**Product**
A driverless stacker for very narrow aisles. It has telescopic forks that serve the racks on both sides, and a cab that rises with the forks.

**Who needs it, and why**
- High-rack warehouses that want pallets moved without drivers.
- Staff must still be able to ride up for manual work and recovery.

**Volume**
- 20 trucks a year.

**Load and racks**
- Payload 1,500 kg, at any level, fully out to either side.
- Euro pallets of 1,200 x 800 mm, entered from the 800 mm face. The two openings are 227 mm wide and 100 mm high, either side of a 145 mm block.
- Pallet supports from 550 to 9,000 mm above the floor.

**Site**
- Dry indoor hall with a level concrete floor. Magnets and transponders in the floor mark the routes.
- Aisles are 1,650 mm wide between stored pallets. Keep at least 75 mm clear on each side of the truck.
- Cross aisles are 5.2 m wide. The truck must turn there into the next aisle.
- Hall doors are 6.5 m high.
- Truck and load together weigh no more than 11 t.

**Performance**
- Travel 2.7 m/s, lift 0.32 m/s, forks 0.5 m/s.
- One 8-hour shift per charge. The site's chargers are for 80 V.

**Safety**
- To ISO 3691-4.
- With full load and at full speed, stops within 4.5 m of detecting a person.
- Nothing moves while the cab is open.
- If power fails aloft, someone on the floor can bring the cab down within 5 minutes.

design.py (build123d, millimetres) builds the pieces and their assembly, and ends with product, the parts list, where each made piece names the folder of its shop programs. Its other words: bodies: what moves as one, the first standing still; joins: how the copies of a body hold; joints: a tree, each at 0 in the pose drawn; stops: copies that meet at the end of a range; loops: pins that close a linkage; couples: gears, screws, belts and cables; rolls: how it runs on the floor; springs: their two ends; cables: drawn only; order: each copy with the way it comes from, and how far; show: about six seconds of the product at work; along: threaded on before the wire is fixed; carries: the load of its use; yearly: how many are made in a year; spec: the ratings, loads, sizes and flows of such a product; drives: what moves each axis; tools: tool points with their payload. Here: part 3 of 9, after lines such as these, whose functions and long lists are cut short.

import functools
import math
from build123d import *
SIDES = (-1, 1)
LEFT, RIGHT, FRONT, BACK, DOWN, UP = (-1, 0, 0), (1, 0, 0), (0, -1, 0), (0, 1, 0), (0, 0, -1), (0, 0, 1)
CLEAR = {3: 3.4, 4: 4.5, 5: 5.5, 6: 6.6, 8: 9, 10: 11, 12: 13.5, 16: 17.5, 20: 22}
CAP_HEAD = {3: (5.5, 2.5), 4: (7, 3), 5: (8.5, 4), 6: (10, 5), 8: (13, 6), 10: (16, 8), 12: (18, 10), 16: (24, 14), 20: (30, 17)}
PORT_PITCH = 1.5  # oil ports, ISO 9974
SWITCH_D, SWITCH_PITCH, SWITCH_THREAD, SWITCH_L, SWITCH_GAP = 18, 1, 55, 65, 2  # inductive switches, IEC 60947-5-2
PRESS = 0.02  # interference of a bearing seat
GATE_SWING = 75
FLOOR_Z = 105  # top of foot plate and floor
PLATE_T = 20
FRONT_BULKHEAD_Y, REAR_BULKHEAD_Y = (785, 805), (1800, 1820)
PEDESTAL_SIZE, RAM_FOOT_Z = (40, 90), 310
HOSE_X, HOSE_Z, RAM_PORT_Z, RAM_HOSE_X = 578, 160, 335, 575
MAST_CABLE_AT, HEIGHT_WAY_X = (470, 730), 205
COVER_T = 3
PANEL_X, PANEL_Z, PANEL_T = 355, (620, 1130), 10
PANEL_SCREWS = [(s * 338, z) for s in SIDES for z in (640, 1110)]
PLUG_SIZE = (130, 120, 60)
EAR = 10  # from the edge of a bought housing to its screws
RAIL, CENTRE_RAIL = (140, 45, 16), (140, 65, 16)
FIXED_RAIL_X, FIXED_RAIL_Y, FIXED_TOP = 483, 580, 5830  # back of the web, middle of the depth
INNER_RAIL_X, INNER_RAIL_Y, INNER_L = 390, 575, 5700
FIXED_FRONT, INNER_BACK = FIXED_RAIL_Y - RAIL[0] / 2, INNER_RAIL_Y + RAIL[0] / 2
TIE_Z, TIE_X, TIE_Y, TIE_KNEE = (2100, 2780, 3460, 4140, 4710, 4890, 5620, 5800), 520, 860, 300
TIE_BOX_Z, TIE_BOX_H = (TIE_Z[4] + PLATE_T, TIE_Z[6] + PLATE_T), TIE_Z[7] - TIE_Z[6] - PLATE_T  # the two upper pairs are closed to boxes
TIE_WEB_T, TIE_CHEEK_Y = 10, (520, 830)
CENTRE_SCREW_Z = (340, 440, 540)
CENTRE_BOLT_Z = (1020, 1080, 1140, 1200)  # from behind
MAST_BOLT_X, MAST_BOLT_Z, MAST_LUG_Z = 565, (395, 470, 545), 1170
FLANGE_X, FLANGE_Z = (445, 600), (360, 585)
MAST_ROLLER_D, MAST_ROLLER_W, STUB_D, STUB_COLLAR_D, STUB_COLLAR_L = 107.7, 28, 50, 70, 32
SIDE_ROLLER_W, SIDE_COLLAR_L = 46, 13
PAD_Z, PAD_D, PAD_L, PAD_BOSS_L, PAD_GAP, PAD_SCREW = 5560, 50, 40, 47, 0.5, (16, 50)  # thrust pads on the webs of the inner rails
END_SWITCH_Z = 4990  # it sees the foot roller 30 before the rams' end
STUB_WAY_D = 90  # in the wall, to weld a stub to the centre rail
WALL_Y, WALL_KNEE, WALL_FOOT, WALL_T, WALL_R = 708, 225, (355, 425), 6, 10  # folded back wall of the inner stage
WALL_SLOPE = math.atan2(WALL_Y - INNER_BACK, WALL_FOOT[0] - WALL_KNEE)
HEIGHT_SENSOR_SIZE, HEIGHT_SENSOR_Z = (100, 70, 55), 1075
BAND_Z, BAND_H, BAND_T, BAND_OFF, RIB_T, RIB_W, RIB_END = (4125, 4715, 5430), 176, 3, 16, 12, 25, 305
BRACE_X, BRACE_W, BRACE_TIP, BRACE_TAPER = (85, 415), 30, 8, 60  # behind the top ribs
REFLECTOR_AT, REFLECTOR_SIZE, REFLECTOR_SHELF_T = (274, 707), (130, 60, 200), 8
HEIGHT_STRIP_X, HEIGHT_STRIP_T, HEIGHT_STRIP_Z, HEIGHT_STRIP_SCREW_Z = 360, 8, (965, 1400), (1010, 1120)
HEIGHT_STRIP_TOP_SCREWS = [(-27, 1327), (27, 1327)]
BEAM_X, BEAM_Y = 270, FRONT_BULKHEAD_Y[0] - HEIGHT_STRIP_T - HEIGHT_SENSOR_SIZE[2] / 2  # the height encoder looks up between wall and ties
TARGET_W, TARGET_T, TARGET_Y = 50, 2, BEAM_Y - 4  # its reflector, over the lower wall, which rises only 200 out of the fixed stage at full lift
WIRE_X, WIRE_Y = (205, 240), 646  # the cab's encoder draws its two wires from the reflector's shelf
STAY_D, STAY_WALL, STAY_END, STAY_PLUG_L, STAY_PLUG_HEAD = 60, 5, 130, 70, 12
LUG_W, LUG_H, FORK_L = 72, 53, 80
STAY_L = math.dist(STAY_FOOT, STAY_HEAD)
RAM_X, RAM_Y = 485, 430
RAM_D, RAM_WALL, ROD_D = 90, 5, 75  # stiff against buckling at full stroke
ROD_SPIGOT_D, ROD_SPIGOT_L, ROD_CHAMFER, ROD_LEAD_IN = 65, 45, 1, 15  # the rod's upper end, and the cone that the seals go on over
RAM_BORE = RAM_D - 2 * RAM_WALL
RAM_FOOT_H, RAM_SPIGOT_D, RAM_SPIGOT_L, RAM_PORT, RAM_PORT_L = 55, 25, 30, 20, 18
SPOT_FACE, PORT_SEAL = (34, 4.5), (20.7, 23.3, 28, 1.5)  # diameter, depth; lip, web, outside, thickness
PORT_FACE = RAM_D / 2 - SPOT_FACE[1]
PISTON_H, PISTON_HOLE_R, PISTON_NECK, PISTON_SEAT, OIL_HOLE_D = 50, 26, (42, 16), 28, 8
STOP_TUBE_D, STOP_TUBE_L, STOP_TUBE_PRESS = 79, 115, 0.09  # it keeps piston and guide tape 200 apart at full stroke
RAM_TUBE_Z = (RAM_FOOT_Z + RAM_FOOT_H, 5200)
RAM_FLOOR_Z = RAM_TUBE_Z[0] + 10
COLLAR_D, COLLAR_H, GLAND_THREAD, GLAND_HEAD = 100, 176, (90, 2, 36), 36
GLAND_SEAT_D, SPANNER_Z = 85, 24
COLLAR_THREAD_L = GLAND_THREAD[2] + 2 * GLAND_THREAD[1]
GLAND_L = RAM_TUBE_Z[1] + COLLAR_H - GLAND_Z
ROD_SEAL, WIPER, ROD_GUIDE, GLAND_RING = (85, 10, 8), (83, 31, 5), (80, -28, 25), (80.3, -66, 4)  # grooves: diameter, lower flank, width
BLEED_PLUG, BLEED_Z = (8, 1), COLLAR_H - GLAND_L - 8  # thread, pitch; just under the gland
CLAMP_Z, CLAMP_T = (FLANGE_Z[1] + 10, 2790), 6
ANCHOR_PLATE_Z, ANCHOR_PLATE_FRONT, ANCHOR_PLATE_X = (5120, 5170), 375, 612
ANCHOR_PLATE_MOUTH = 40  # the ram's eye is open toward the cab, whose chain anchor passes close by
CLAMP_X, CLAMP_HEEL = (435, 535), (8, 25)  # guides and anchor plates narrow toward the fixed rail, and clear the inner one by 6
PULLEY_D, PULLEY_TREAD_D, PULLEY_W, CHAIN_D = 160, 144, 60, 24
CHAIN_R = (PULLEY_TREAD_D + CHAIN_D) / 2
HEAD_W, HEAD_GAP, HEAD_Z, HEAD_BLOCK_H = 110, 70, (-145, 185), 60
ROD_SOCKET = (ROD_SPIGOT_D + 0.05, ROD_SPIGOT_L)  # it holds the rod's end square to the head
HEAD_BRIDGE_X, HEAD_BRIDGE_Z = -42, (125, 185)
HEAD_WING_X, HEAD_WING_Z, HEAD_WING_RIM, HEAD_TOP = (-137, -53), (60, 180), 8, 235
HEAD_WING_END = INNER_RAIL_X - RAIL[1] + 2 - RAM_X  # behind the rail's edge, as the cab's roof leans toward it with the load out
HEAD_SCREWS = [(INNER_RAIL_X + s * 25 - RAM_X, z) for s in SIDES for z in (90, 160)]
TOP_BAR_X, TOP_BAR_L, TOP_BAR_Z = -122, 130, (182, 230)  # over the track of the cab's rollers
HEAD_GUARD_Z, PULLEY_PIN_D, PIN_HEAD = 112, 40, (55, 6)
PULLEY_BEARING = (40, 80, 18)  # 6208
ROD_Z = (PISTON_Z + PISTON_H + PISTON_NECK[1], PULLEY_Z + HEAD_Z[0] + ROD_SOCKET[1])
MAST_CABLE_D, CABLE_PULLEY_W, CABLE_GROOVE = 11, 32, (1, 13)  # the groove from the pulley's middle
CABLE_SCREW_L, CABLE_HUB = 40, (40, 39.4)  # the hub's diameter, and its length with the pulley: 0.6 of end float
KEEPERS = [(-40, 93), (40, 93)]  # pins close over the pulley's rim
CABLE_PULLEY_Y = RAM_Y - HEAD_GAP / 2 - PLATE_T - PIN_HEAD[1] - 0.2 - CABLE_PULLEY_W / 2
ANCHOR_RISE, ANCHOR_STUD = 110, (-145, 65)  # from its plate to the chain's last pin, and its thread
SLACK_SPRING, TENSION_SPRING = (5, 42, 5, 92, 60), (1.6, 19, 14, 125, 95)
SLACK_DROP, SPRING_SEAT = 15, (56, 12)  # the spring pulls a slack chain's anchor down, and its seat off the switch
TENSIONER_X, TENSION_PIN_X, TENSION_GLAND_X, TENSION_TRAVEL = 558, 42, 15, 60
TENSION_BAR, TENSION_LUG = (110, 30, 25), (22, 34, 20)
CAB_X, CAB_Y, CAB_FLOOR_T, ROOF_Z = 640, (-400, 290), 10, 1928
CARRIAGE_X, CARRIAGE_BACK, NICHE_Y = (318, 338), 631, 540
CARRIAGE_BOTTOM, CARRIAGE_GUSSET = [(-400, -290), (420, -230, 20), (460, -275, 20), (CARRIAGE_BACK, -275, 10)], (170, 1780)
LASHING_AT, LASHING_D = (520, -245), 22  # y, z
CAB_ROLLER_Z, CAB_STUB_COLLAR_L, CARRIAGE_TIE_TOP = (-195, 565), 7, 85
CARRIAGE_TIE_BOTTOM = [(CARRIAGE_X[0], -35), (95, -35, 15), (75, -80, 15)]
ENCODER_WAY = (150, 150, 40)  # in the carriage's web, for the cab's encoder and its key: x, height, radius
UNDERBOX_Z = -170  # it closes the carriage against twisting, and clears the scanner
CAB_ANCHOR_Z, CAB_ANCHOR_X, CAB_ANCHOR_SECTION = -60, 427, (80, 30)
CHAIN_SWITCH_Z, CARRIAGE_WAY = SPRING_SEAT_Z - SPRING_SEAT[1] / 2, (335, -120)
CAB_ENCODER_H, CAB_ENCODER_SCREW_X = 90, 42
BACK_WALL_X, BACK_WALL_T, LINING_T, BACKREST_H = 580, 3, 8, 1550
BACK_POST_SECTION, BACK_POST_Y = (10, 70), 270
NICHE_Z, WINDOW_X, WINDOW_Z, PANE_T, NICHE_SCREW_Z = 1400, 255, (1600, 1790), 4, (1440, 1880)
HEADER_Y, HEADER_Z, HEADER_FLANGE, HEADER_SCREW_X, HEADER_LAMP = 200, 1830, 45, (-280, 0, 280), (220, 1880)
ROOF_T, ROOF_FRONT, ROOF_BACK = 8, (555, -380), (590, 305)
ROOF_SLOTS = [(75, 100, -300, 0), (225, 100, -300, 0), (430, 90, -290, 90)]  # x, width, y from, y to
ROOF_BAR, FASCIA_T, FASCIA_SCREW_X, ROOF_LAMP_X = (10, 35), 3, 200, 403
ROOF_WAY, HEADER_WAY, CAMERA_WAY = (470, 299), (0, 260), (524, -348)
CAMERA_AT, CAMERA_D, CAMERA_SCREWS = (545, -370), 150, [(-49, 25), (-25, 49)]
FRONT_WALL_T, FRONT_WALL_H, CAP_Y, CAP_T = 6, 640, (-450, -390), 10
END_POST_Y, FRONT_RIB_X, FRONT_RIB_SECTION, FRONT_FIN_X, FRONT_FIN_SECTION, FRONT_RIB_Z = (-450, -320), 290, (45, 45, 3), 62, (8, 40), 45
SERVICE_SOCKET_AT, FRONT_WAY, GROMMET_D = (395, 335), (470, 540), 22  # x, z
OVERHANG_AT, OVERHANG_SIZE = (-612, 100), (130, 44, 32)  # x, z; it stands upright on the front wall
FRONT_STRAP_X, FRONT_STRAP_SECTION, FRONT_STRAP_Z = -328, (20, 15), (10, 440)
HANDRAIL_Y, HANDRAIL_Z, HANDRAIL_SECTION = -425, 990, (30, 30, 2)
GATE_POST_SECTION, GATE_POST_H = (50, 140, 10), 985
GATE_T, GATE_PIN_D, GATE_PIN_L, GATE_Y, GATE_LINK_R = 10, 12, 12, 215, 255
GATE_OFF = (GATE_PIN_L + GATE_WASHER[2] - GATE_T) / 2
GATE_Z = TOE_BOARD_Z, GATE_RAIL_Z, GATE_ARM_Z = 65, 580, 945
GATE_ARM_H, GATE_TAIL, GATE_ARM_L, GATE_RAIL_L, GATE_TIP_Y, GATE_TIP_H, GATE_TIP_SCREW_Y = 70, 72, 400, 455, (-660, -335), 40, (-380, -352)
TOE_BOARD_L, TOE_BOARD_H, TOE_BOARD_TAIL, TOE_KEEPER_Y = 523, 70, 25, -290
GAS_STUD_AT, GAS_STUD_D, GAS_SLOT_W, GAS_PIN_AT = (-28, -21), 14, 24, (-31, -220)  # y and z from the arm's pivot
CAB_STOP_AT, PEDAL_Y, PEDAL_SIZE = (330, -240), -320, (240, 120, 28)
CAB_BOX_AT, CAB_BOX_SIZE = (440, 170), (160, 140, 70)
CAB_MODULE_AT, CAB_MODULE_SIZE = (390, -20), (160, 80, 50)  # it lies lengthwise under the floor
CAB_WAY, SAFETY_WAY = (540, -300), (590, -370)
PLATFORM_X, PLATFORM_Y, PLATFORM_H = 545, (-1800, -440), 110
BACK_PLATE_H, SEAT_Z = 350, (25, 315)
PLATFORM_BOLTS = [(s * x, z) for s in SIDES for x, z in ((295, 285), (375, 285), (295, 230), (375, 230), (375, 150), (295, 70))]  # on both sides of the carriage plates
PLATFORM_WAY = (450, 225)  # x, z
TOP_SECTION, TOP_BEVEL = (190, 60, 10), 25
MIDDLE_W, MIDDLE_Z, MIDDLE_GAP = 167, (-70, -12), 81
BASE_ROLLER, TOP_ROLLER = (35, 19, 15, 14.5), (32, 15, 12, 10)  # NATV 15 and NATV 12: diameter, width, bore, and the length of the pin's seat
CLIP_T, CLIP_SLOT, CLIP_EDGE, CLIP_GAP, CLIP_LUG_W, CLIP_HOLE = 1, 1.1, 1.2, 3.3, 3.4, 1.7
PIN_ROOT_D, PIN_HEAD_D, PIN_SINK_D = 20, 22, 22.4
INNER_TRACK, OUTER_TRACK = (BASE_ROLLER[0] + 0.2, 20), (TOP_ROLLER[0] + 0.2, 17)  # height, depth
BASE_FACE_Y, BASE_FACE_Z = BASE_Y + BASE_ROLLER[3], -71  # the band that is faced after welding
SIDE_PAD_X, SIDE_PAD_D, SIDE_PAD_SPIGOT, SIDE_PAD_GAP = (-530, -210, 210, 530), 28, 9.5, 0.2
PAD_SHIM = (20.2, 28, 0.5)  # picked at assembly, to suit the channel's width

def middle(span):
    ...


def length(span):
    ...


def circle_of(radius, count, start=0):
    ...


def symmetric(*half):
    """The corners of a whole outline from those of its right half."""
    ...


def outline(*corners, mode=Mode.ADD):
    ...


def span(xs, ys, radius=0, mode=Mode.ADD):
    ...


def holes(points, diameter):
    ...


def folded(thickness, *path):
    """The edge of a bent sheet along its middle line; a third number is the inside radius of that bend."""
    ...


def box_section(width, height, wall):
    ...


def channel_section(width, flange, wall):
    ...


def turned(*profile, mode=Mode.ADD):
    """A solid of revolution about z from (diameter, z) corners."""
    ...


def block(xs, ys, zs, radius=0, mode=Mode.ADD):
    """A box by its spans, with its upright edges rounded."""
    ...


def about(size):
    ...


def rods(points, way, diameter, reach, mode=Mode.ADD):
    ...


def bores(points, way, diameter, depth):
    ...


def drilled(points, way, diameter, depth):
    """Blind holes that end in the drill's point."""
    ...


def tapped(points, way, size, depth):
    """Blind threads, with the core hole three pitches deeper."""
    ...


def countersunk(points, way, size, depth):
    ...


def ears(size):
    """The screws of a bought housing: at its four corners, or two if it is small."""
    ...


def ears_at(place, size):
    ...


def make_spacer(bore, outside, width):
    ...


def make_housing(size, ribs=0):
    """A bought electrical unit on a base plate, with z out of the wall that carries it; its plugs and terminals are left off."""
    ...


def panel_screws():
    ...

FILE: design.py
def make_cooling_plate():
    with BuildPart() as plate:
        with BuildSketch(Plane.XZ):
            span(about(2 * PANEL_X), PANEL_Z, 8)
            holes(PANEL_SCREWS, CLEAR[8])
            holes(panel_screws(), 6)
        extrude(amount=-PANEL_T)
    return plate.part


# Fixed stage

def make_fixed_rail():
    with BuildPart() as rail:
        with BuildSketch():
            channel_section(*RAIL)
        extrude(amount=FIXED_TOP - FLOOR_Z)
        bores([(0, 0, PAD_Z - FLOOR_Z)], BACK, PAD_SCREW[0], RAIL[2])
        bores([(0, 0, END_SWITCH_Z - FLOOR_Z)], BACK, SWITCH_D, RAIL[2])
    return rail.part


def make_fixed_centre_rail():
    with BuildPart() as rail:
        with BuildSketch():
            channel_section(*CENTRE_RAIL)
        extrude(amount=FIXED_TOP - FLOOR_Z)
        countersunk([(0, CENTRE_RAIL[2], z - FLOOR_Z) for z in CENTRE_SCREW_Z], FRONT, 16, CENTRE_RAIL[2])
        bores([(0, 0, z - FLOOR_Z) for z in CENTRE_BOLT_Z], BACK, 16, CENTRE_RAIL[2])
    return rail.part


def make_pad_boss():
    return make_spacer(PAD_D, STUB_COLLAR_D, PAD_BOSS_L)


def make_thrust_pad():
    outside = PAD_D - 0.2
    with BuildPart() as pad:
        turned((0, 0), (outside - 6, 0), (outside, 2), (outside, PAD_L - 1), (outside - 2, PAD_L), (0, PAD_L))
    return pad.part


def make_mast_tie():
    back = FIXED_FRONT + RAIL[0]
    with BuildPart() as tie:
        with BuildSketch():
            outline(*symmetric((TIE_KNEE, FRONT_BULKHEAD_Y[0], 60), (FIXED_RAIL_X, back), (FIXED_RAIL_X, FIXED_FRONT), (TIE_X, FIXED_FRONT, 10), (TIE_X, TIE_Y, 40)))
            holes([MAST_CABLE_AT], 32)
        extrude(amount=PLATE_T)
    return tie.part


def make_tie_web():
    with BuildPart() as web:
        with BuildSketch(Plane.XZ):
            span(about(2 * FIXED_RAIL_X), (0, TIE_BOX_H))
        extrude(amount=-TIE_WEB_T)
    return web.part


def make_tie_cheek():
    """The upper two carry the pull of the stays into the rails."""
    with BuildPart() as cheek:
        with BuildSketch(Plane.YZ):
            span(TIE_CHEEK_Y, (0, TIE_BOX_H))
        extrude(amount=PLATE_T / 2, both=True)
    return cheek.part


def make_mast_flange():
    with BuildPart() as flange:
        with BuildSketch(Plane.XZ):
            span(FLANGE_X, FLANGE_Z, 8)
            holes([(MAST_BOLT_X, z) for z in MAST_BOLT_Z], CLEAR[20])
        extrude(amount=PLATE_T / 2, both=True)
    return flange.part


def make_mast_lug():
    with BuildPart() as lug:
        with BuildSketch(Plane.XZ):
            span(FLANGE_X, about(70), 8)
            holes([(MAST_BOLT_X, 0)], CLEAR[20])
        extrude(amount=PLATE_T / 2, both=True)
    return lug.part


def make_ram_guide():
    x, flange = length(CLAMP_X) / 2, FIXED_FRONT - RAM_Y
    with BuildPart() as clamp:
        with BuildSketch():
            outline(*symmetric((x - CLAMP_HEEL[0], flange), (x, flange - CLAMP_HEEL[1]), (x, -x, 40)))
            holes([(0, 0)], RAM_D + 0.8)
        extrude(amount=CLAMP_T)
    return clamp.part


def make_anchor_plate():
    inside, flange, rail = CLAMP_X[0] - RAM_X, FIXED_FRONT - RAM_Y, FIXED_RAIL_X - RAM_X
    front, outside = ANCHOR_PLATE_FRONT - RAM_Y, ANCHOR_PLATE_X - RAM_X
    with BuildPart() as plate:
        with BuildSketch():
            outline((inside, front, 30), (outside, front), (outside, 90, 20), (35, flange + 130, 10), (rail, flange + 130), (rail, flange),
                    (inside + CLAMP_HEEL[0], flange), (inside, flange - CLAMP_HEEL[1]))
            holes([(rail, flange)], 14)  # the corner's relief
            holes([(0, 0)], RAM_D + 2)
            span((inside, 0), about(ANCHOR_PLATE_MOUTH), mode=Mode.SUBTRACT)
            holes([(CHAIN_R, 0)], CLEAR[20])
        extrude(amount=length(ANCHOR_PLATE_Z) / 2, both=True)
    return plate.part


def make_tension_lug():
    width, size, thick = TENSION_LUG
    with BuildPart() as lug:
        with BuildSketch(Plane.XZ):
            span(about(width), (0, thick))
        extrude(amount=size)
        bores([(0, CABLE_PULLEY_Y - ANCHOR_PLATE_FRONT, 0)], UP, 10, thick)
    return lug.part


def make_tension_bar():
    """Its glands grip both mast cables, and two springs press it down; it rises as the chains wear."""
    size, width, thick = TENSION_BAR
    with BuildPart() as bar:
        with BuildSketch():
            Rectangle(size, width)
            holes([(s * TENSION_PIN_X, 0) for s in SIDES], 12.5)
            holes([(s * TENSION_GLAND_X, 0) for s in SIDES], 20)
        extrude(amount=-thick)
    return bar.part


def make_roller_stub(collar=STUB_COLLAR_L, width=MAST_ROLLER_W):
    end = collar + width
    with BuildPart() as stub:
        turned((0, 0), (STUB_COLLAR_D, 0), (STUB_COLLAR_D, collar), (STUB_D + PRESS, collar), (STUB_D + PRESS, end - 1), (STUB_D - 2, end), (0, end))
    return stub.part


def make_side_stub():
    return make_roller_stub(SIDE_COLLAR_L, SIDE_ROLLER_W)


def make_mast_roller(width):
    """A sealed roller, picked by size to suit its rail. Both its rings are drawn as one piece."""
    with BuildPart() as roller:
        side = [(STUB_D, 0), (STUB_COLLAR_D + 2, 0), (STUB_COLLAR_D + 2, 1.5), (84, 1.5), (84, 0), (MAST_ROLLER_D, 0, 1)]
        turned(*side, *[(d, width - z, *radius) for d, z, *radius in reversed(side)])
    return roller.part


def make_track_roller(diameter, width, bore, seat):
    """A sealed yoke roller. Its rings are drawn as one piece."""
    with BuildPart() as roller:
        side = [(bore, 0), (bore + 12, 0), (bore + 12, 0.5), (diameter, 0.5, 0.6)]
        turned(*side, *[(d, width - z, *radius) for d, z, *radius in reversed(side)])
    return roller.part


def make_roller_pin(roller, clip, stock=0):
    """Pressed through its wall from behind, up to its head; a circlip keeps the roller on. Stock is what the lathe leaves a side for grinding."""
    _, width, bore, seat = roller
    root, journal = PIN_ROOT_D + 2 * PRESS + 2 * stock, bore + PRESS + 2 * stock
    land, neck = ((PIN_SINK_D - d) / 2 - seat for d in (PIN_HEAD_D, root))
    flank, end = width + CLIP_SLOT, width + CLIP_SLOT + CLIP_EDGE
    with BuildPart() as pin:
        turned((0, -seat), (PIN_HEAD_D, -seat), (PIN_HEAD_D, land), (root, neck), (root, -0.6), (root - 0.6, -0.3), (journal + 0.6, -0.3), (journal, 0),
               (journal, width), (clip[0], width), (clip[0], flank), (journal, flank), (journal, end - 0.3), (journal - 0.6, end), (0, end))
    return pin.part


def make_circlip(groove, lugs, back):
    inner, across = groove / 2, (CLIP_GAP + CLIP_LUG_W) / 2
    with BuildPart() as ring:
        with BuildSketch():
            with Locations((0, 0.2 * back)):
                Circle(inner + 0.8 * back)
            span(about(CLIP_GAP + 2 * CLIP_LUG_W), (-inner - lugs, 0))
            Circle(inner + lugs, mode=Mode.INTERSECT)
            holes([(0, 0)], groove)
            span(about(CLIP_GAP), (-groove, 0), mode=Mode.SUBTRACT)
            holes([(s * across, -math.sqrt((inner + lugs - CLIP_HOLE) ** 2 - across ** 2)) for s in SIDES], CLIP_HOLE)
        extrude(amount=CLIP_T)
    return ring.part


def make_chain_roller_pin(stock=0):
    """Pressed into the rack, and less tightly into its roller, which lies captive in the slide's slot."""
    _, width, bore, seat = TOP_ROLLER
    root, journal = bore + 2 * PRESS + 2 * stock, bore + PRESS + 2 * stock
    with BuildPart() as pin:
        turned((0, -seat), (root - 1, -seat), (root, 0.5 - seat), (root, -0.5), (journal, 0), (journal, width - 1), (journal - 1, width - 0.5), (0, width - 0.5))
    return pin.part


def make_side_pad(reach):
    """It runs on the floor of a roller track, and keeps the rollers' ends off it."""
    spigot = PIN_ROOT_D + 3 * PRESS
    with BuildPart() as pad:
        turned((0, -SIDE_PAD_SPIGOT), (spigot - 1, -SIDE_PAD_SPIGOT), (spigot, 0.5 - SIDE_PAD_SPIGOT), (spigot, 0), (SIDE_PAD_D, 0), (SIDE_PAD_D, reach - 1), (SIDE_PAD_D - 6, reach), (0, reach))
    return pad.part


def make_base_side_pad():
    return make_side_pad(MIDDLE_GAP / 2 + INNER_TRACK[1] - BASE_FACE_Y - SIDE_PAD_GAP)


def make_top_side_pad():
    return make_side_pad((TOP_SECTION[0] - MIDDLE_W) / 2 - TOP_SECTION[2] + OUTER_TRACK[1] - PAD_SHIM[2] - SIDE_PAD_GAP)

def make_sensor_strip():
    x, half = BEAM_X - HEIGHT_STRIP_X, HEIGHT_SENSOR_SIZE[0] / 2
    under, over = (HEIGHT_SENSOR_Z + s * HEIGHT_SENSOR_SIZE[1] / 2 for s in SIDES)
    with BuildPart() as strip:
        with BuildSketch(Plane.XZ):
            outline((-half, HEIGHT_STRIP_Z[0], 6), (half, HEIGHT_STRIP_Z[0], 6), (half, HEIGHT_STRIP_Z[1], 6), (-half, HEIGHT_STRIP_Z[1], 6), (-half, over, 6), (x - half, over, 6), (x - half, under, 6), (-half, under, 6))
            holes([(0, z) for z in HEIGHT_STRIP_SCREW_Z], CLEAR[8])
            holes(ears_at((x, HEIGHT_SENSOR_Z), HEIGHT_SENSOR_SIZE) + HEIGHT_STRIP_TOP_SCREWS, 6)
        extrude(amount=HEIGHT_STRIP_T)
    return strip.part


def make_height_encoder():
    """Its lens looks along y."""
    _, high, depth = HEIGHT_SENSOR_SIZE
    with BuildPart() as encoder:
        add(make_housing(HEIGHT_SENSOR_SIZE))
        rods([(0, high / 2, depth / 2)], BACK, 30, 6)
    return encoder.part


# Stays

def make_stay_tube():
    with BuildPart() as tube:
        with BuildSketch():
            Circle(STAY_D / 2)
            holes([(0, 0)], STAY_D - 2 * STAY_WALL)
        extrude(amount=STAY_L - 2 * (STAY_END + STAY_PLUG_HEAD))
    return tube.part


def make_stay_plug():
    spigot = STAY_D - 2 * STAY_WALL - 0.5
    with BuildPart() as plug:
        turned((24, 0), (STAY_D - 16, 0), (STAY_D, STAY_PLUG_HEAD - 4), (STAY_D, STAY_PLUG_HEAD), (spigot, STAY_PLUG_HEAD), (spigot, STAY_PLUG_L - 1), (spigot - 2, STAY_PLUG_L), (24, STAY_PLUG_L))
    return plug.part


def make_stay_fork():
    with BuildPart() as fork:
        block(about(48), about(44), (0, FORK_L), 5)
        rods([(-24, 0, 0)], RIGHT, 52, 48)
        rods([(0, 0, FORK_L)], UP, 24, 100)
        block(about(PLATE_T + 0.5), about(60), (-30, 45), mode=Mode.SUBTRACT)
        bores([(-24, 0, 0)], RIGHT, 20.25, 48)
    return fork.part


# Rams

def make_ram_tube():
    with BuildPart() as tube:
        with BuildSketch():
            Circle(RAM_D / 2)
            holes([(0, 0)], RAM_BORE)
        extrude(amount=length(RAM_TUBE_Z))
    return tube.part


def make_ram_foot():
    top, port = RAM_FLOOR_Z - RAM_FOOT_Z, RAM_PORT_Z - RAM_FOOT_Z
    with BuildPart() as foot:
        turned((0, -RAM_SPIGOT_L), (RAM_SPIGOT_D - 2.2, -RAM_SPIGOT_L), (RAM_SPIGOT_D - 0.2, 1 - RAM_SPIGOT_L), (RAM_SPIGOT_D - 0.2, 0), (RAM_D, 0), (RAM_D, RAM_FOOT_H), (RAM_BORE - 0.5, RAM_FOOT_H), (RAM_BORE - 0.5, top - 1), (RAM_BORE - 2.5, top), (0, top))
        drilled([(0, 0, top)], DOWN, 20, top - port + 10)
        bores([(RAM_D / 2, 0, port)], LEFT, *SPOT_FACE)
        bores([(PORT_FACE, 0, port)], LEFT, RAM_PORT - PORT_PITCH, PORT_FACE)
        bores([(PORT_FACE, 0, port)], LEFT, RAM_PORT, RAM_PORT_L)
    return foot.part


def make_burst_valve():
    """In a swivel elbow; x out of the ram."""
    out = RAM_HOSE_X - RAM_X - PORT_FACE - PORT_SEAL[3]
    with BuildPart() as valve:
        rods([(0, 0, 0)], LEFT, RAM_PORT, 16)
        rods([(0, 0, 0)], RIGHT, 30, out + 16)
        with BuildSketch(Plane.YZ.offset(6)):
            RegularPolygon(16, 6, major_radius=False)
        extrude(amount=14)
        rods([(out, 0, 0)], BACK, 26, 40)
        bores([(-16, 0, 0)], RIGHT, 12, out + 20)
        bores([(out, 0, 0)], BACK, 11, 40)
    return valve.part


def make_port_seal_lip():
    """Drawn free, proud of its steel ring."""
    lip, web, _, thick = PORT_SEAL
    with BuildPart() as seal:
        side = [(lip, 0.45), (lip + 0.6, -0.2), (lip + 1.3, -0.2), (web, 0)]
        turned(*side, *[(d, thick - z) for d, z in reversed(side)])
    return seal.part


def make_ram_collar():
    size, pitch, deep = GLAND_THREAD
    minor = size - pitch
    with BuildPart() as collar:
        turned((RAM_D + 0.4, -15), (COLLAR_D - 2, -15), (COLLAR_D, -14), (COLLAR_D, COLLAR_H), (size, COLLAR_H), (size, COLLAR_H - COLLAR_THREAD_L), (minor, COLLAR_H - COLLAR_THREAD_L), (minor, COLLAR_H - deep - 8),
               (GLAND_SEAT_D, COLLAR_H - deep - 12), (GLAND_SEAT_D, BLEED_Z - 6), (RAM_BORE, BLEED_Z - 16), (RAM_BORE, 0), (RAM_D + 0.4, 0))
        bores([(0, -COLLAR_D / 2, BLEED_Z)], BACK, BLEED_PLUG[0], COLLAR_D / 2)
    return collar.part


def make_ram_gland():
    size, pitch, deep = GLAND_THREAD
    nose, bore = GLAND_SEAT_D - 0.1, ROD_D + 0.5
    with BuildPart() as gland:
        turned((bore, -GLAND_L), (nose - 2, -GLAND_L), (nose, 1 - GLAND_L), (nose, -deep), (size, -deep), (size, 0), (COLLAR_D, 0), (COLLAR_D, GLAND_HEAD - 2), (COLLAR_D - 4, GLAND_HEAD), (bore, GLAND_HEAD))
        for d, z, width in (ROD_SEAL, WIPER, ROD_GUIDE):
            bores([(0, 0, z)], UP, d, width)
        for d, z, width in (GLAND_RING, (size - 3, -4, 4)):
            with BuildSketch(Plane.XY.offset(z)):
                Circle(size / 2 + 1)
                holes([(0, 0)], d)
            extrude(amount=width, mode=Mode.SUBTRACT)
        for s in SIDES:
            drilled([(s * COLLAR_D / 2, 0, SPANNER_Z)], (-s, 0, 0), 8, 6)  # for a pin spanner DIN 1810 B 95-100
    return gland.part


def make_rod_seal():
    """A U-cup; its inner lip is drawn free."""
    groove, high, lip = ROD_SEAL[0], ROD_SEAL[2] - 1, ROD_D - 1.6
    with BuildPart() as seal:
        turned((lip, 0), (ROD_D + 3, 0), (ROD_D + 5, 2), (groove - 3, 0), (groove, 0), (groove, high), (ROD_D, high), (lip, high - 3))
    return seal.part


def make_gland_ring():
    with BuildPart() as ring:
        Torus((GLAND_RING[0] + 3) / 2, 1.5)
    return ring.part


def rod_end():
    """Diameter and z of the corners of the rod's lead-in cone and spigot."""
    top = length(ROD_Z)
    root = top - ROD_SPIGOT_L
    return [(ROD_D, root - ROD_LEAD_IN), (ROD_SPIGOT_D, root), (ROD_SPIGOT_D, top - ROD_CHAMFER), (ROD_SPIGOT_D - 2 * ROD_CHAMFER, top)]


def make_ram_rod():
    with BuildPart() as rod:
        turned((0, 0), (ROD_D, 0), *rod_end(), (0, length(ROD_Z)))
        tapped([(0, 0, 0)], UP, 16, 36)
        tapped([(0, 0, length(ROD_Z))], DOWN, 16, 36)
    return rod.part


def make_ram_piston():
    """Guides the rod; the oil passes through its holes, round its neck and out through the stop tube."""
    neck, top = PISTON_NECK[0], PISTON_H + PISTON_NECK[1]
    with BuildPart() as piston:
        turned((26, 0), (RAM_BORE - 2.5, 0), (RAM_BORE - 0.5, 1), (RAM_BORE - 0.5, PISTON_H - 1), (RAM_BORE - 2.5, PISTON_H), (neck, PISTON_H), (neck, top), (CLEAR[16], top), (CLEAR[16], PISTON_SEAT), (26, PISTON_SEAT))
        bores([(x, y, 0) for x, y in circle_of(PISTON_HOLE_R, 4)], UP, OIL_HOLE_D, PISTON_H)
    return piston.part


def make_stop_tube():
    """Pressed on the rod, it stands on the piston and ends the stroke at the gland."""
    with BuildPart() as tube:
        add(make_spacer(ROD_D - STOP_TUBE_PRESS, STOP_TUBE_D, STOP_TUBE_L))
        bores([(0, -STOP_TUBE_D / 2, PISTON_NECK[1] / 2 + 1)], BACK, OIL_HOLE_D, STOP_TUBE_D)
    return tube.part


# Inner stage

def make_inner_rail():
    with BuildPart() as rail:
        with BuildSketch():
            channel_section(*RAIL)
        extrude(amount=INNER_L)
    return rail.part


def make_inner_centre_rail():
    with BuildPart() as rail:
        with BuildSketch():
            channel_section(*CENTRE_RAIL)
        extrude(amount=INNER_L)
    return rail.part


def beside_wall(off, x):
    """Knee and end of a line that runs so far in front of the inner stage's wall, out to x."""
    knee = WALL_KNEE - off * math.tan(WALL_SLOPE / 2)
    return (knee, WALL_Y - off), (x, WALL_Y - off - (x - knee) * math.tan(WALL_SLOPE))


def make_mast_wall(zs, stubs=()):
    knee, foot = beside_wall(-WALL_T / 2, WALL_FOOT[0] + WALL_T / 2 * math.tan(WALL_SLOPE / 2))
    with BuildPart() as wall:
        with BuildSketch():
            folded(WALL_T, *symmetric((WALL_FOOT[1], foot[1]), (*foot, WALL_R), (*knee, WALL_R)))
        extrude(amount=length(zs))
        for z in stubs:
            bores([(0, WALL_Y, z)], BACK, STUB_WAY_D, WALL_T)
    return wall.part


def make_mast_rib():
    x = RAIL[0] / 2
    knee, end = beside_wall(0, RIB_END + 12)
    front_knee, front_end = beside_wall(RIB_W, RIB_END)
    with BuildPart() as rib:
        with BuildSketch():
            outline((x, WALL_Y), (*knee, WALL_R + 2), end, (*front_end, 3), (*front_knee, 10), (x, WALL_Y - RIB_W))
        extrude(amount=RIB_T / 2, both=True)
    return rib.part


def make_mast_brace():
    """Behind the wall's top edge, it carries the top rib on to the side rail."""
    inner, outer = BRACE_X
    knee, _ = beside_wall(-WALL_T, outer)
    back_knee, _ = beside_wall(-WALL_T - BRACE_W, outer)
    foot = (WALL_FOOT[0] + WALL_T * math.tan(WALL_SLOPE / 2), INNER_BACK + WALL_T)
    with BuildPart() as brace:
        with BuildSketch():
            outline((inner, knee[1]), (*knee, WALL_R), (*foot, WALL_R + 2), (outer, foot[1]), (outer, foot[1] + BRACE_TIP, 3),
                    (*back_knee, BRACE_W), (inner + BRACE_TAPER, back_knee[1], BRACE_W), (inner, knee[1] + BRACE_TIP, 3))
        extrude(amount=RIB_T / 2, both=True)
    return brace.part


def make_mast_band():
    knee, end = beside_wall(BAND_OFF, RIB_END)
    with BuildPart() as band:
        with BuildSketch():
            folded(BAND_T, (RAIL[0] / 2, knee[1]), (*knee, 3), end)
        extrude(amount=BAND_H / 2, both=True)
    return band.part


def make_reflector_shelf():
    """Its tongue holds the ends of the cab encoder's wires."""
    x, y = REFLECTOR_SIZE[0] / 2 + 2 * EAR, REFLECTOR_SIZE[1] / 2 + 5
    left, right = (Vector(wire - REFLECTOR_AT[0], WIRE_Y - REFLECTOR_AT[1]).rotate(Axis.Z, math.degrees(WALL_SLOPE)) for wire in WIRE_X)
    with BuildPart() as shelf:
        with BuildSketch():
            outline((x, -y, 8), (x, y, 8), (-x, y, 8), (-x, -y, 8), (left.X - 10, -y, 8), (left.X - 10, left.Y - 11, 5), (right.X + 10, right.Y - 1, 5), (right.X + 10, -y, 8))
            holes([(s * (REFLECTOR_SIZE[0] / 2 + EAR), 10) for s in SIDES], 6)
            holes([left, right], 3)
        extrude(amount=REFLECTOR_SHELF_T)
    return shelf.part


def make_reflector():
    """Under its hood it answers the hall's light barriers, which check the mast's height ahead of doors."""
    width, depth, high = REFLECTOR_SIZE
    with BuildPart() as box:
        block(about(width + 4 * EAR), about(depth), (0, 6), 6)
        block(about(width), about(depth), (6, high - 20), 5)
        block(about(width + 30), about(depth + 6), (high - 20, high), 5)
        bores([(s * (width / 2 + EAR), 10, 0) for s in SIDES], UP, CLEAR[6], 6)
    return box.part


def make_reflector_tab():
    (left, right), back = (BEAM_X + x for x in about(TARGET_W)), TARGET_Y + TARGET_W / 2
    with BuildPart() as tab:
        with BuildSketch():
            outline(beside_wall(0, left)[1], beside_wall(0, right)[1], (right, back, 4), (left, back, 4))
        extrude(amount=REFLECTOR_SHELF_T)
    return tab.part


def make_encoder_reflector():
    with BuildPart() as target:
        block(about(TARGET_W), about(TARGET_W), (-TARGET_T, 0), 4)
    return target.part


def make_head_back_cheek():
    x, wing, under = HEAD_W / 2, HEAD_WING_END, HEAD_WING_Z[0] - HEAD_WING_RIM
    with BuildPart() as cheek:
        with BuildSketch(Plane.XZ):
            outline((-x, HEAD_Z[0]), (x, HEAD_Z[0]), (x, HEAD_TOP, 15), (wing, HEAD_TOP, 15), (wing, under, 8), (-x, under, 15))
            holes([(0, 0)], PULLEY_PIN_D)
            holes(HEAD_SCREWS, CLEAR[12])
            holes([(0, HEAD_GUARD_Z)], 12)
            holes([(0, HEAD_TOP - 35)], 30)  # for the crane
        extrude(amount=PLATE_T / 2, both=True)
    return cheek.part


def make_head_packer():
    """Welded to the rails, it takes the head's screws, so that the roller tracks stay whole."""
    with BuildPart() as packer:
        with BuildSketch(Plane.XZ):
            span(HEAD_WING_X, HEAD_WING_Z, 5)
            holes(HEAD_SCREWS, 12)
        extrude(amount=PLATE_T / 2, both=True)
    return packer.part


def make_head_front_cheek():
    with BuildPart() as cheek:
        with BuildSketch(Plane.XZ):
            span(about(HEAD_W), HEAD_Z, 5)
            holes([(0, 0)], PULLEY_PIN_D)
            holes([(0, HEAD_GUARD_Z)], CLEAR[12])
            holes(KEEPERS, 10)
        extrude(amount=PLATE_T / 2, both=True)
    return cheek.part


def make_head_block(socket=True):
    bore, deep = ROD_SOCKET
    with BuildPart() as bar:
        with BuildSketch(Plane.XZ):
            span(about(HEAD_W - 10), (0, HEAD_BLOCK_H))
        extrude(amount=HEAD_GAP / 2, both=True)
        countersunk([(0, 0, HEAD_BLOCK_H)], DOWN, 16, HEAD_BLOCK_H)
        if socket:
            turned((0, 0), (bore + 1, 0), (bore, 0.5), (bore, deep), (0, deep), mode=Mode.SUBTRACT)
    return bar.part


def make_head_bridge():
    with BuildPart() as bridge:
        with BuildSketch(Plane.XZ):
            span(about(PLATE_T), HEAD_BRIDGE_Z)
        extrude(amount=HEAD_GAP / 2, both=True)
    return bridge.part


def make_cab_stop():
    """It bars the end of the rail to the cab's upper roller, and comes off with the head."""
    with BuildPart() as stop:
        with BuildSketch(Plane.YZ):
            outline((0, TOP_BAR_Z[0]), (TOP_BAR_L, TOP_BAR_Z[0]), (TOP_BAR_L, middle(TOP_BAR_Z), 8), (TOP_BAR_L / 3, TOP_BAR_Z[1], 20), (0, TOP_BAR_Z[1]))
        extrude(amount=PLATE_T / 2, both=True)
    return stop.part


def make_chain_pulley():
    bore, seat, wide = PULLEY_BEARING
    half = PULLEY_W / 2
    with BuildPart() as pulley:
        side = [(seat - 10, half - wide), (seat - PRESS, half - wide), (seat - PRESS, half - 0.5), (seat + 1, half), (PULLEY_D - 2, half), (PULLEY_D, half - 1), (PULLEY_D, CHAIN_D + 1), (PULLEY_TREAD_D, CHAIN_D + 1)]
        turned(*side, *[(d, -z) for d, z in reversed(side)])
    return pulley.part


def make_pulley_pin():
    size = HEAD_GAP + 2 * PLATE_T - 2
    with BuildPart() as pin:
        turned((0, -PIN_HEAD[1]), (PIN_HEAD[0] - 2, -PIN_HEAD[1]), (PIN_HEAD[0], 1 - PIN_HEAD[1]), (PIN_HEAD[0], 0), (PULLEY_PIN_D - 0.02, 0), (PULLEY_PIN_D - 0.02, size - 1), (PULLEY_PIN_D - 2.02, size), (0, size))
        tapped([(0, 0, -PIN_HEAD[1])], UP, 12, 24)
        tapped([(0, 0, size)], DOWN, 12, 24)
    return pin.part


def make_pulley_spacer():
    return make_spacer(PULLEY_PIN_D + 0.2, 50, (HEAD_GAP - PULLEY_W) / 2 - 0.4)


def make_pulley_sleeve():
    return make_spacer(PULLEY_PIN_D + 0.2, 50, PULLEY_W - 2 * PULLEY_BEARING[2])


def make_chain_guard_sleeve():
    return make_spacer(13, 20, HEAD_GAP - 1)


def make_cable_pulley():
    half, tread = CABLE_PULLEY_W / 2, 2 * CHAIN_R - MAST_CABLE_D
    rim, (hub, reach) = tread + 26, CABLE_HUB
    with BuildPart() as pulley:
        side = [(rim - 2, half), (rim, half - 1), (rim, CABLE_GROOVE[1]), (tread, CABLE_GROOVE[1]), (tread, CABLE_GROOVE[0]), (rim, CABLE_GROOVE[0])]
        turned((16.2, half), *side, *[(d, -z) for d, z in reversed(side)], (hub, -half), (hub, half - reach), (16.2, half - reach))
    return pulley.part


def make_chain_anchor():
    with BuildPart() as anchor:
        rods([(0, 0, ANCHOR_STUD[0])], UP, 20, length(ANCHOR_STUD))
        block(about(26), about(2 * CHAIN_D), (ANCHOR_STUD[1], ANCHOR_RISE), 4)
    return anchor.part


def make_spring_seat():
    """Its sleeve carries the cab; the chain switch looks at its flange."""
    (flange, thick), top = SPRING_SEAT, SLACK_SPRING[4]
    with BuildPart() as seat:
        turned((20.5, 0.5 - thick), (21.5, -thick), (flange - 1, -thick), (flange, 0.5 - thick), (flange, 0), (30, 0), (30, top - 0.5), (29, top), (21.5, top), (20.5, top - 0.5))
    return seat.part


# Cab

def make_carriage_plate():
    with BuildPart() as plate:
        with BuildSketch(Plane.YZ):
            outline(*CARRIAGE_BOTTOM, (CARRIAGE_BACK, CAB_ROLLER_Z[1] + 95, 20), (NICHE_Y, CAB_ROLLER_Z[1] + 195, 40), (NICHE_Y, ROOF_Z), (CARRIAGE_GUSSET[0], ROOF_Z), (CAB_Y[1], CARRIAGE_GUSSET[1]), (CAB_Y[1], 0), (CAB_Y[0], 0))
            holes([(INNER_RAIL_Y, z) for z in CAB_ROLLER_Z], STUB_D + 0.3)
            holes([(RAM_Y, CHAIN_SWITCH_Z)], SWITCH_D)
            holes([CARRIAGE_WAY], 24)
            holes([LASHING_AT], LASHING_D)
        extrude(amount=PLATE_T / 2, both=True)
        tapped([(0, NICHE_Y, z) for z in NICHE_SCREW_Z], FRONT, 6, 16)
    return plate.part


def make_carriage_tie():
    with BuildPart() as tie:
        with BuildSketch(Plane.XZ):
            outline(*symmetric((CARRIAGE_X[0], CARRIAGE_TIE_TOP), *CARRIAGE_TIE_BOTTOM))
        extrude(amount=PLATE_T / 2, both=True)
        tapped([(middle(WIRE_X) + s * CAB_ENCODER_SCREW_X, 0, CARRIAGE_TIE_TOP) for s in SIDES], DOWN, 6, 14)
    return tie.part


def make_carriage_web():
    """It joins the two ties, which the centre rollers push opposite ways when the tines are out."""
    way_x, way_h, way_r = ENCODER_WAY
    low = CAB_ROLLER_Z[0] + CARRIAGE_TIE_TOP
    top_edge = symmetric(*[(x, CAB_ROLLER_Z[1] + z, *radius) for x, z, *radius in CARRIAGE_TIE_BOTTOM])
    with BuildPart() as web:
        with BuildSketch(Plane.XZ):
            outline(*top_edge, (-CARRIAGE_X[0], low), (way_x, low), (way_x, low + way_h, way_r), (CARRIAGE_X[0], low + way_h))
        extrude(amount=WALL_T / 2, both=True)
    return web.part


def make_cab_encoder():
    with BuildPart() as encoder:
        block(about(2 * (CAB_ENCODER_SCREW_X + EAR)), about(PLATE_T), (0, 6), 4)
        block(about(60), (-50, WIRE_Y + 6 - CARRIAGE_BACK + PLATE_T / 2), (0, CAB_ENCODER_H), 6)
        bores([(s * CAB_ENCODER_SCREW_X, 0, 0) for s in SIDES], UP, CLEAR[6], 6)
    return encoder.part


def make_underbox():
    low, back = UNDERBOX_Z + WALL_T / 2, CAB_Y[1] + WALL_T / 2
    with BuildPart() as box:
        with BuildSketch(Plane.YZ):
            folded(WALL_T, (CAB_Y[0], low), (back, low, WALL_R), (back, 0))
        extrude(amount=CARRIAGE_X[0], both=True)
    return box.part


def make_cab_stub():
    end = CAB_STUB_COLLAR_L + MAST_ROLLER_W
    with BuildPart() as stub:
        turned((0, -PLATE_T - 10), (STUB_D - 2, -PLATE_T - 10), (STUB_D, -PLATE_T - 9), (STUB_D, 0), (STUB_COLLAR_D, 0), (STUB_COLLAR_D, CAB_STUB_COLLAR_L), (STUB_D + PRESS, CAB_STUB_COLLAR_L), (STUB_D + PRESS, end - 1), (STUB_D - 2, end), (0, end))
    return stub.part


def make_anchor_lug():
    width, thick = CAB_ANCHOR_SECTION
    with BuildPart() as lug:
        with BuildSketch(Plane.YZ):
            span(about(width), (-thick, 0))
        extrude(amount=CAB_ANCHOR_X - CARRIAGE_X[1])
        bores([(RAM_X - CHAIN_R - CARRIAGE_X[1], 0, 0)], DOWN, CLEAR[20], thick)
    return lug.part


def make_platform_seat():
    with BuildPart() as seat:
        with BuildSketch(Plane.XZ):
            span(about(2 * PLATFORM_X), SEAT_Z, 8)
            holes(PLATFORM_BOLTS, 16)
            holes([PLATFORM_WAY], 24)
        extrude(amount=PLATE_T / 2, both=True)
    return seat.part


def cab_module_screws():
    return [(CAB_MODULE_AT[0] + y, CAB_MODULE_AT[1] + x) for x, y in ears(CAB_MODULE_SIZE)]


def make_cab_floor():
    with BuildPart() as floor:
        with BuildSketch():
            span(about(2 * CAB_X), CAB_Y)
            holes(ears_at(CAB_BOX_AT, CAB_BOX_SIZE) + ears_at((0, PEDAL_Y), PEDAL_SIZE) + cab_module_screws(), 6)
            holes([CAB_WAY, SAFETY_WAY], 20)
        extrude(amount=CAB_FLOOR_T)
    return floor.part


def make_floor_mat():
    with BuildPart() as mat:
        with BuildSketch():
            span(about(2 * (BACK_WALL_X - 10)), (CAB_Y[0] + 15, CAB_Y[1] - 12), 20)
            span(about(PEDAL_SIZE[0] + 6), (CAB_Y[0], PEDAL_Y + PEDAL_SIZE[1] / 2 + 3), 6, Mode.SUBTRACT)
            holes([CAB_WAY], 20)
        extrude(amount=4)
    return mat.part


def make_back_wall():
    with BuildPart() as wall:
        with BuildSketch(Plane.XZ):
            span((CARRIAGE_X[1], BACK_WALL_X), (0, ROOF_Z))
        extrude(amount=BACK_WALL_T / 2, both=True)
    return wall.part


def make_back_post():
    with BuildPart() as post:
        with BuildSketch():
            Rectangle(*BACK_POST_SECTION)
        extrude(amount=ROOF_Z - CAB_FLOOR_T)
    return post.part


def make_wall_lining():
    inside, outside, top = CARRIAGE_X[1] + 1, BACK_WALL_X - 1, CARRIAGE_GUSSET[1] - 5
    with BuildPart() as lining:
        with BuildSketch(Plane.XZ):
            outline((inside, 15), (outside, 15), (outside, ROOF_Z - 1), (inside, ROOF_Z - 1), (inside, top), (CARRIAGE_X[0], top), (CARRIAGE_X[0], BACKREST_H), (inside, BACKREST_H))
        extrude(amount=LINING_T / 2, both=True)
    return lining.part


def make_backrest():
    with BuildPart() as sheet:
        with BuildSketch(Plane.XZ):
            span(about(2 * CARRIAGE_X[0]), (0, BACKREST_H))
        extrude(amount=BACK_WALL_T / 2, both=True)
    return sheet.part


def make_backrest_pad():
    with BuildPart() as pad:
        with BuildSketch(Plane.XZ):
            span(about(2 * CARRIAGE_X[0] - 8), (15, BACKREST_H - 4), 6)
        extrude(amount=LINING_T / 2, both=True)
    return pad.part


def make_niche_lining():
    with BuildPart() as lining:
        with BuildSketch(Plane.YZ):
            span((CAB_Y[1] + 8, NICHE_Y - 50), (NICHE_Z, HEADER_Z - 2), 4)
        extrude(amount=LINING_T / 2, both=True)
    return lining.part


def make_window_wall():
    with BuildPart() as wall:
        with BuildSketch(Plane.XZ):
            span(about(2 * CARRIAGE_X[1]), (NICHE_Z, ROOF_Z), 4)
            span(about(2 * WINDOW_X), WINDOW_Z, 15, Mode.SUBTRACT)
            holes([(s * middle(CARRIAGE_X), z) for s in SIDES for z in NICHE_SCREW_Z], CLEAR[6])
        extrude(amount=-BACK_WALL_T)
    return wall.part


def make_window_pane():
    with BuildPart() as pane:
        with BuildSketch(Plane.XZ):
            RectangleRounded(2 * WINDOW_X + 40, length(WINDOW_Z) + 40, 20)
        extrude(amount=-PANE_T)
    return pane.part


def make_header():
    half = COVER_T / 2
    with BuildPart() as header:
        with BuildSketch(Plane.YZ):
            folded(COVER_T, (-HEADER_FLANGE, -half), (half, -half, 3), (half, HEADER_Z - ROOF_Z + half, 3), (NICHE_Y - HEADER_Y - 2, HEADER_Z - ROOF_Z + half))
        extrude(amount=CARRIAGE_X[0] - 1, both=True)
        bores([(x, -2 * HEADER_FLANGE / 3, 0) for x in HEADER_SCREW_X], DOWN, CLEAR[6], COVER_T)
        bores([(s * HEADER_LAMP[0], 0, HEADER_LAMP[1] - ROOF_Z) for s in SIDES], BACK, CLEAR[8], COVER_T)
    return header.part


def camera_screws():
    return [(s * (CAMERA_AT[0] + x), CAMERA_AT[1] + y) for s in SIDES for x, y in CAMERA_SCREWS]


def make_roof():
    with BuildPart() as roof:
        with BuildSketch():
            outline(*symmetric(ROOF_FRONT, ROOF_BACK, (CARRIAGE_X[1], ROOF_BACK[1]), (CARRIAGE_X[1], NICHE_Y)))
            for x, width, front, back in ROOF_SLOTS:
                for s in SIDES:
                    span((s * x - width / 2, s * x + width / 2), (front, back), 35, Mode.SUBTRACT)
            holes(camera_screws(), CLEAR[6])
            holes([(x, HEADER_Y - 2 * HEADER_FLANGE / 3) for x in HEADER_SCREW_X], 6)
            holes([HEADER_WAY], 18)
            span((ROOF_WAY[0] - 15, ROOF_WAY[0] + 15), (ROOF_WAY[1] - 5, ROOF_BACK[1] + 10), 4, Mode.SUBTRACT)
            holes([(s * CAMERA_WAY[0], CAMERA_WAY[1]) for s in SIDES], 16)
        extrude(amount=ROOF_T)
    return roof.part


def make_roof_side_bar():
    with BuildPart() as bar:
        with BuildSketch(Plane.XZ):
            span(about(ROOF_BAR[0]), (0, ROOF_BAR[1]))
        extrude(amount=(ROOF_BACK[1] - ROOF_FRONT[1]) / 2 - 2, both=True)
    return bar.part


def make_roof_front_bar():
    with BuildPart() as bar:
        with BuildSketch(Plane.YZ):
            span((0, ROOF_BAR[0]), (0, ROOF_BAR[1]))
        extrude(amount=ROOF_FRONT[0] - ROOF_BAR[0] - 1, both=True)
        bores([(s * ROOF_LAMP_X, 0, ROOF_BAR[1] / 2) for s in SIDES], BACK, 8, ROOF_BAR[0])
        bores([(s * FASCIA_SCREW_X, 0, ROOF_BAR[1] / 2) for s in SIDES], BACK, 6, ROOF_BAR[0])
    return bar.part


def make_fascia():
    with BuildPart() as fascia:
        with BuildSketch(Plane.XZ):
            span(about(2 * ROOF_FRONT[0]), (-ROOF_T + 0.5, ROOF_BAR[1] + 6), 3)
            holes([(s * ROOF_LAMP_X, ROOF_BAR[1] / 2) for s in SIDES], CLEAR[8])
            holes([(s * FASCIA_SCREW_X, ROOF_BAR[1] / 2) for s in SIDES], CLEAR[6])
        extrude(amount=FASCIA_T)
    return fascia.part


def make_lamp():
    with BuildPart() as lamp:
        turned((0, -14), (8, -14), (8, 0), (44, 0), (58, 14), (58, 30, 8), (0, 34))
    return lamp.part


def make_camera_housing():
    with BuildPart() as housing:
        turned((0, 0), (CAMERA_D, 0, 8), (CAMERA_D, -62, 20), (108, -92), (0, -92))
        bores([(x, y, 0) for x, y in CAMERA_SCREWS], DOWN, 6, 14)
    return housing.part


def make_camera_dome():
    with BuildPart() as dome:
        Sphere(50, arc_size2=0, align=(Align.CENTER, Align.CENTER, Align.MAX))
    return dome.part


def overhang_screws():
    return [(OVERHANG_AT[0] + z, OVERHANG_AT[1] + x) for x, z in ears(OVERHANG_SIZE)]


def make_front_wall():
    with BuildPart() as wall:
        with BuildSketch(Plane.XZ):
            span(about(2 * CAB_X), (CAB_FLOOR_T, FRONT_WALL_H))
            holes([FRONT_WAY], GROMMET_D)
            holes(ears_at(SERVICE_SOCKET_AT, PLUG_SIZE) + overhang_screws(), 6)
        extrude(amount=-FRONT_WALL_T)
    return wall.part


def make_wall_cap():
    with BuildPart() as cap:
        with BuildSketch(Plane.YZ):
            span(CAP_Y, (0, CAP_T))
        extrude(amount=CAB_X + CAP_T, both=True)
    return cap.part


def make_end_post():
    with BuildPart() as post:
        with BuildSketch():
            Rectangle(CAP_T, length(END_POST_Y))
        extrude(amount=FRONT_WALL_H)
    return post.part


def make_front_rib():
    with BuildPart() as rib:
        with BuildSketch():
            box_section(*FRONT_RIB_SECTION)
        extrude(amount=FRONT_WALL_H - FRONT_RIB_Z)
    return rib.part


def make_front_fin():
    with BuildPart() as fin:
        with BuildSketch():
            Rectangle(*FRONT_FIN_SECTION)
        extrude(amount=FRONT_WALL_H - FRONT_RIB_Z)
    return fin.part


def make_front_strap():
    with BuildPart() as strap:
        with BuildSketch():
            Rectangle(*FRONT_STRAP_SECTION)
        extrude(amount=length(FRONT_STRAP_Z))
    return strap.part


def make_handrail_post():
    with BuildPart() as post:
        with BuildSketch():
            box_section(*HANDRAIL_SECTION)
        extrude(amount=HANDRAIL_Z - HANDRAIL_SECTION[1] - FRONT_WALL_H - CAP_T)
    return post.part


def make_handrail():
    with BuildPart() as rail:
        with BuildSketch(Plane.YZ):
            box_section(*HANDRAIL_SECTION)
        extrude(amount=CAB_X, both=True)
    return rail.part

def make_gate_post(side):
    """The arm's stud reaches the gas spring through the slot in the outer wall."""
    width, depth, wall = GATE_POST_SECTION
    y = CAB_Y[1] - depth / 2
    gas_y = GATE_Y + GAS_PIN_AT[0] - y
    with BuildPart() as post:
        with BuildSketch(Plane.XY.offset(CAB_FLOOR_T)):
            box_section(*GATE_POST_SECTION)
        extrude(amount=GATE_POST_H - CAB_FLOOR_T)
        bores([(side * width / 2, a - y, z) for a, z in [*[(GATE_Y, z) for z in GATE_Z], gate_stop()]], (-side, 0, 0), 10, wall)
        bores([(-width / 2, gas_y, GATE_ARM_Z + GAS_PIN_AT[1])], RIGHT, 8 - PRESS, width)
        with BuildSketch(Plane.YZ):
            SlotCenterPoint((gas_y, GATE_POST_H), (gas_y, GATE_ARM_Z + GAS_STUD_AT[1]), GAS_SLOT_W)
        extrude(amount=side * width, mode=Mode.SUBTRACT)
    return post.part


def gate_stop():
    """The screw head that the tail of the open gate meets."""
    swing, along, off = math.radians(GATE_SWING), GATE_TAIL - 12, GATE_ARM_H / 2 + CAP_HEAD[10][0] / 2
    return GATE_Y + along * math.cos(swing) - off * math.sin(swing), GATE_ARM_Z - along * math.sin(swing) - off * math.cos(swing)


def make_gate_catch():
    notch = (GATE_T + GATE_OFF - 1, 2 * GATE_T + GATE_OFF + 1)
    with BuildPart() as catch:
        with BuildSketch(Plane.XZ):
            outline((0, -40), (20, -40, 8), (notch[1] + 18, 10, 8), (notch[1] + 22, 95, 4), (notch[1] + 10, 95, 4), (notch[1], 60), (notch[1], 0), (notch[0], 0), (notch[0], 55), (0, 75))
        extrude(amount=GATE_T / 2, both=True)
    return catch.part


def make_toe_keeper():
    """It stands on the floor's edge, and the toe board drops into its notch."""
    notch, low = (GATE_OFF - 1, GATE_T + GATE_OFF + 1), TOE_BOARD_Z - TOE_BOARD_H / 2 - 3
    with BuildPart() as keeper:
        with BuildSketch(Plane.XZ):
            outline((0, 0), (notch[1] + 12, 0, 5), (notch[1] + 12, 85, 3), (notch[1] + 5, 85), (notch[1], 65), (notch[1], low), (notch[0], low), (notch[0], 65), (notch[0] - 5, 85), (notch[0] - 12, 85, 3), (notch[0] - 12, CAB_FLOOR_T), (0, CAB_FLOOR_T))
        extrude(amount=GATE_T / 2, both=True)
    return keeper.part


def make_gate_arm():
    with BuildPart() as arm:
        with BuildSketch(Plane.YZ):
            span((-GATE_ARM_L, GATE_TAIL), about(GATE_ARM_H), 8)
            holes([(0, 0)], GATE_PIN_D + 0.25)
            holes([(-GATE_LINK_R, 0)], 10)
            holes([(y, 0) for y in GATE_TIP_SCREW_Y], 8)
            holes([GAS_STUD_AT], GAS_STUD_D + 0.2)
        extrude(amount=GATE_T / 2, both=True)
    return arm.part


def make_gate_tip():
    with BuildPart() as tip:
        with BuildSketch(Plane.YZ):
            span(GATE_TIP_Y, about(GATE_TIP_H), 8)
            holes([(y, 0) for y in GATE_TIP_SCREW_Y], CLEAR[8])
            with Locations((middle(GATE_TIP_Y) - 20, 0)):
                SlotOverall(90, 16, mode=Mode.SUBTRACT)
        extrude(amount=GATE_T / 2, both=True)
    return tip.part
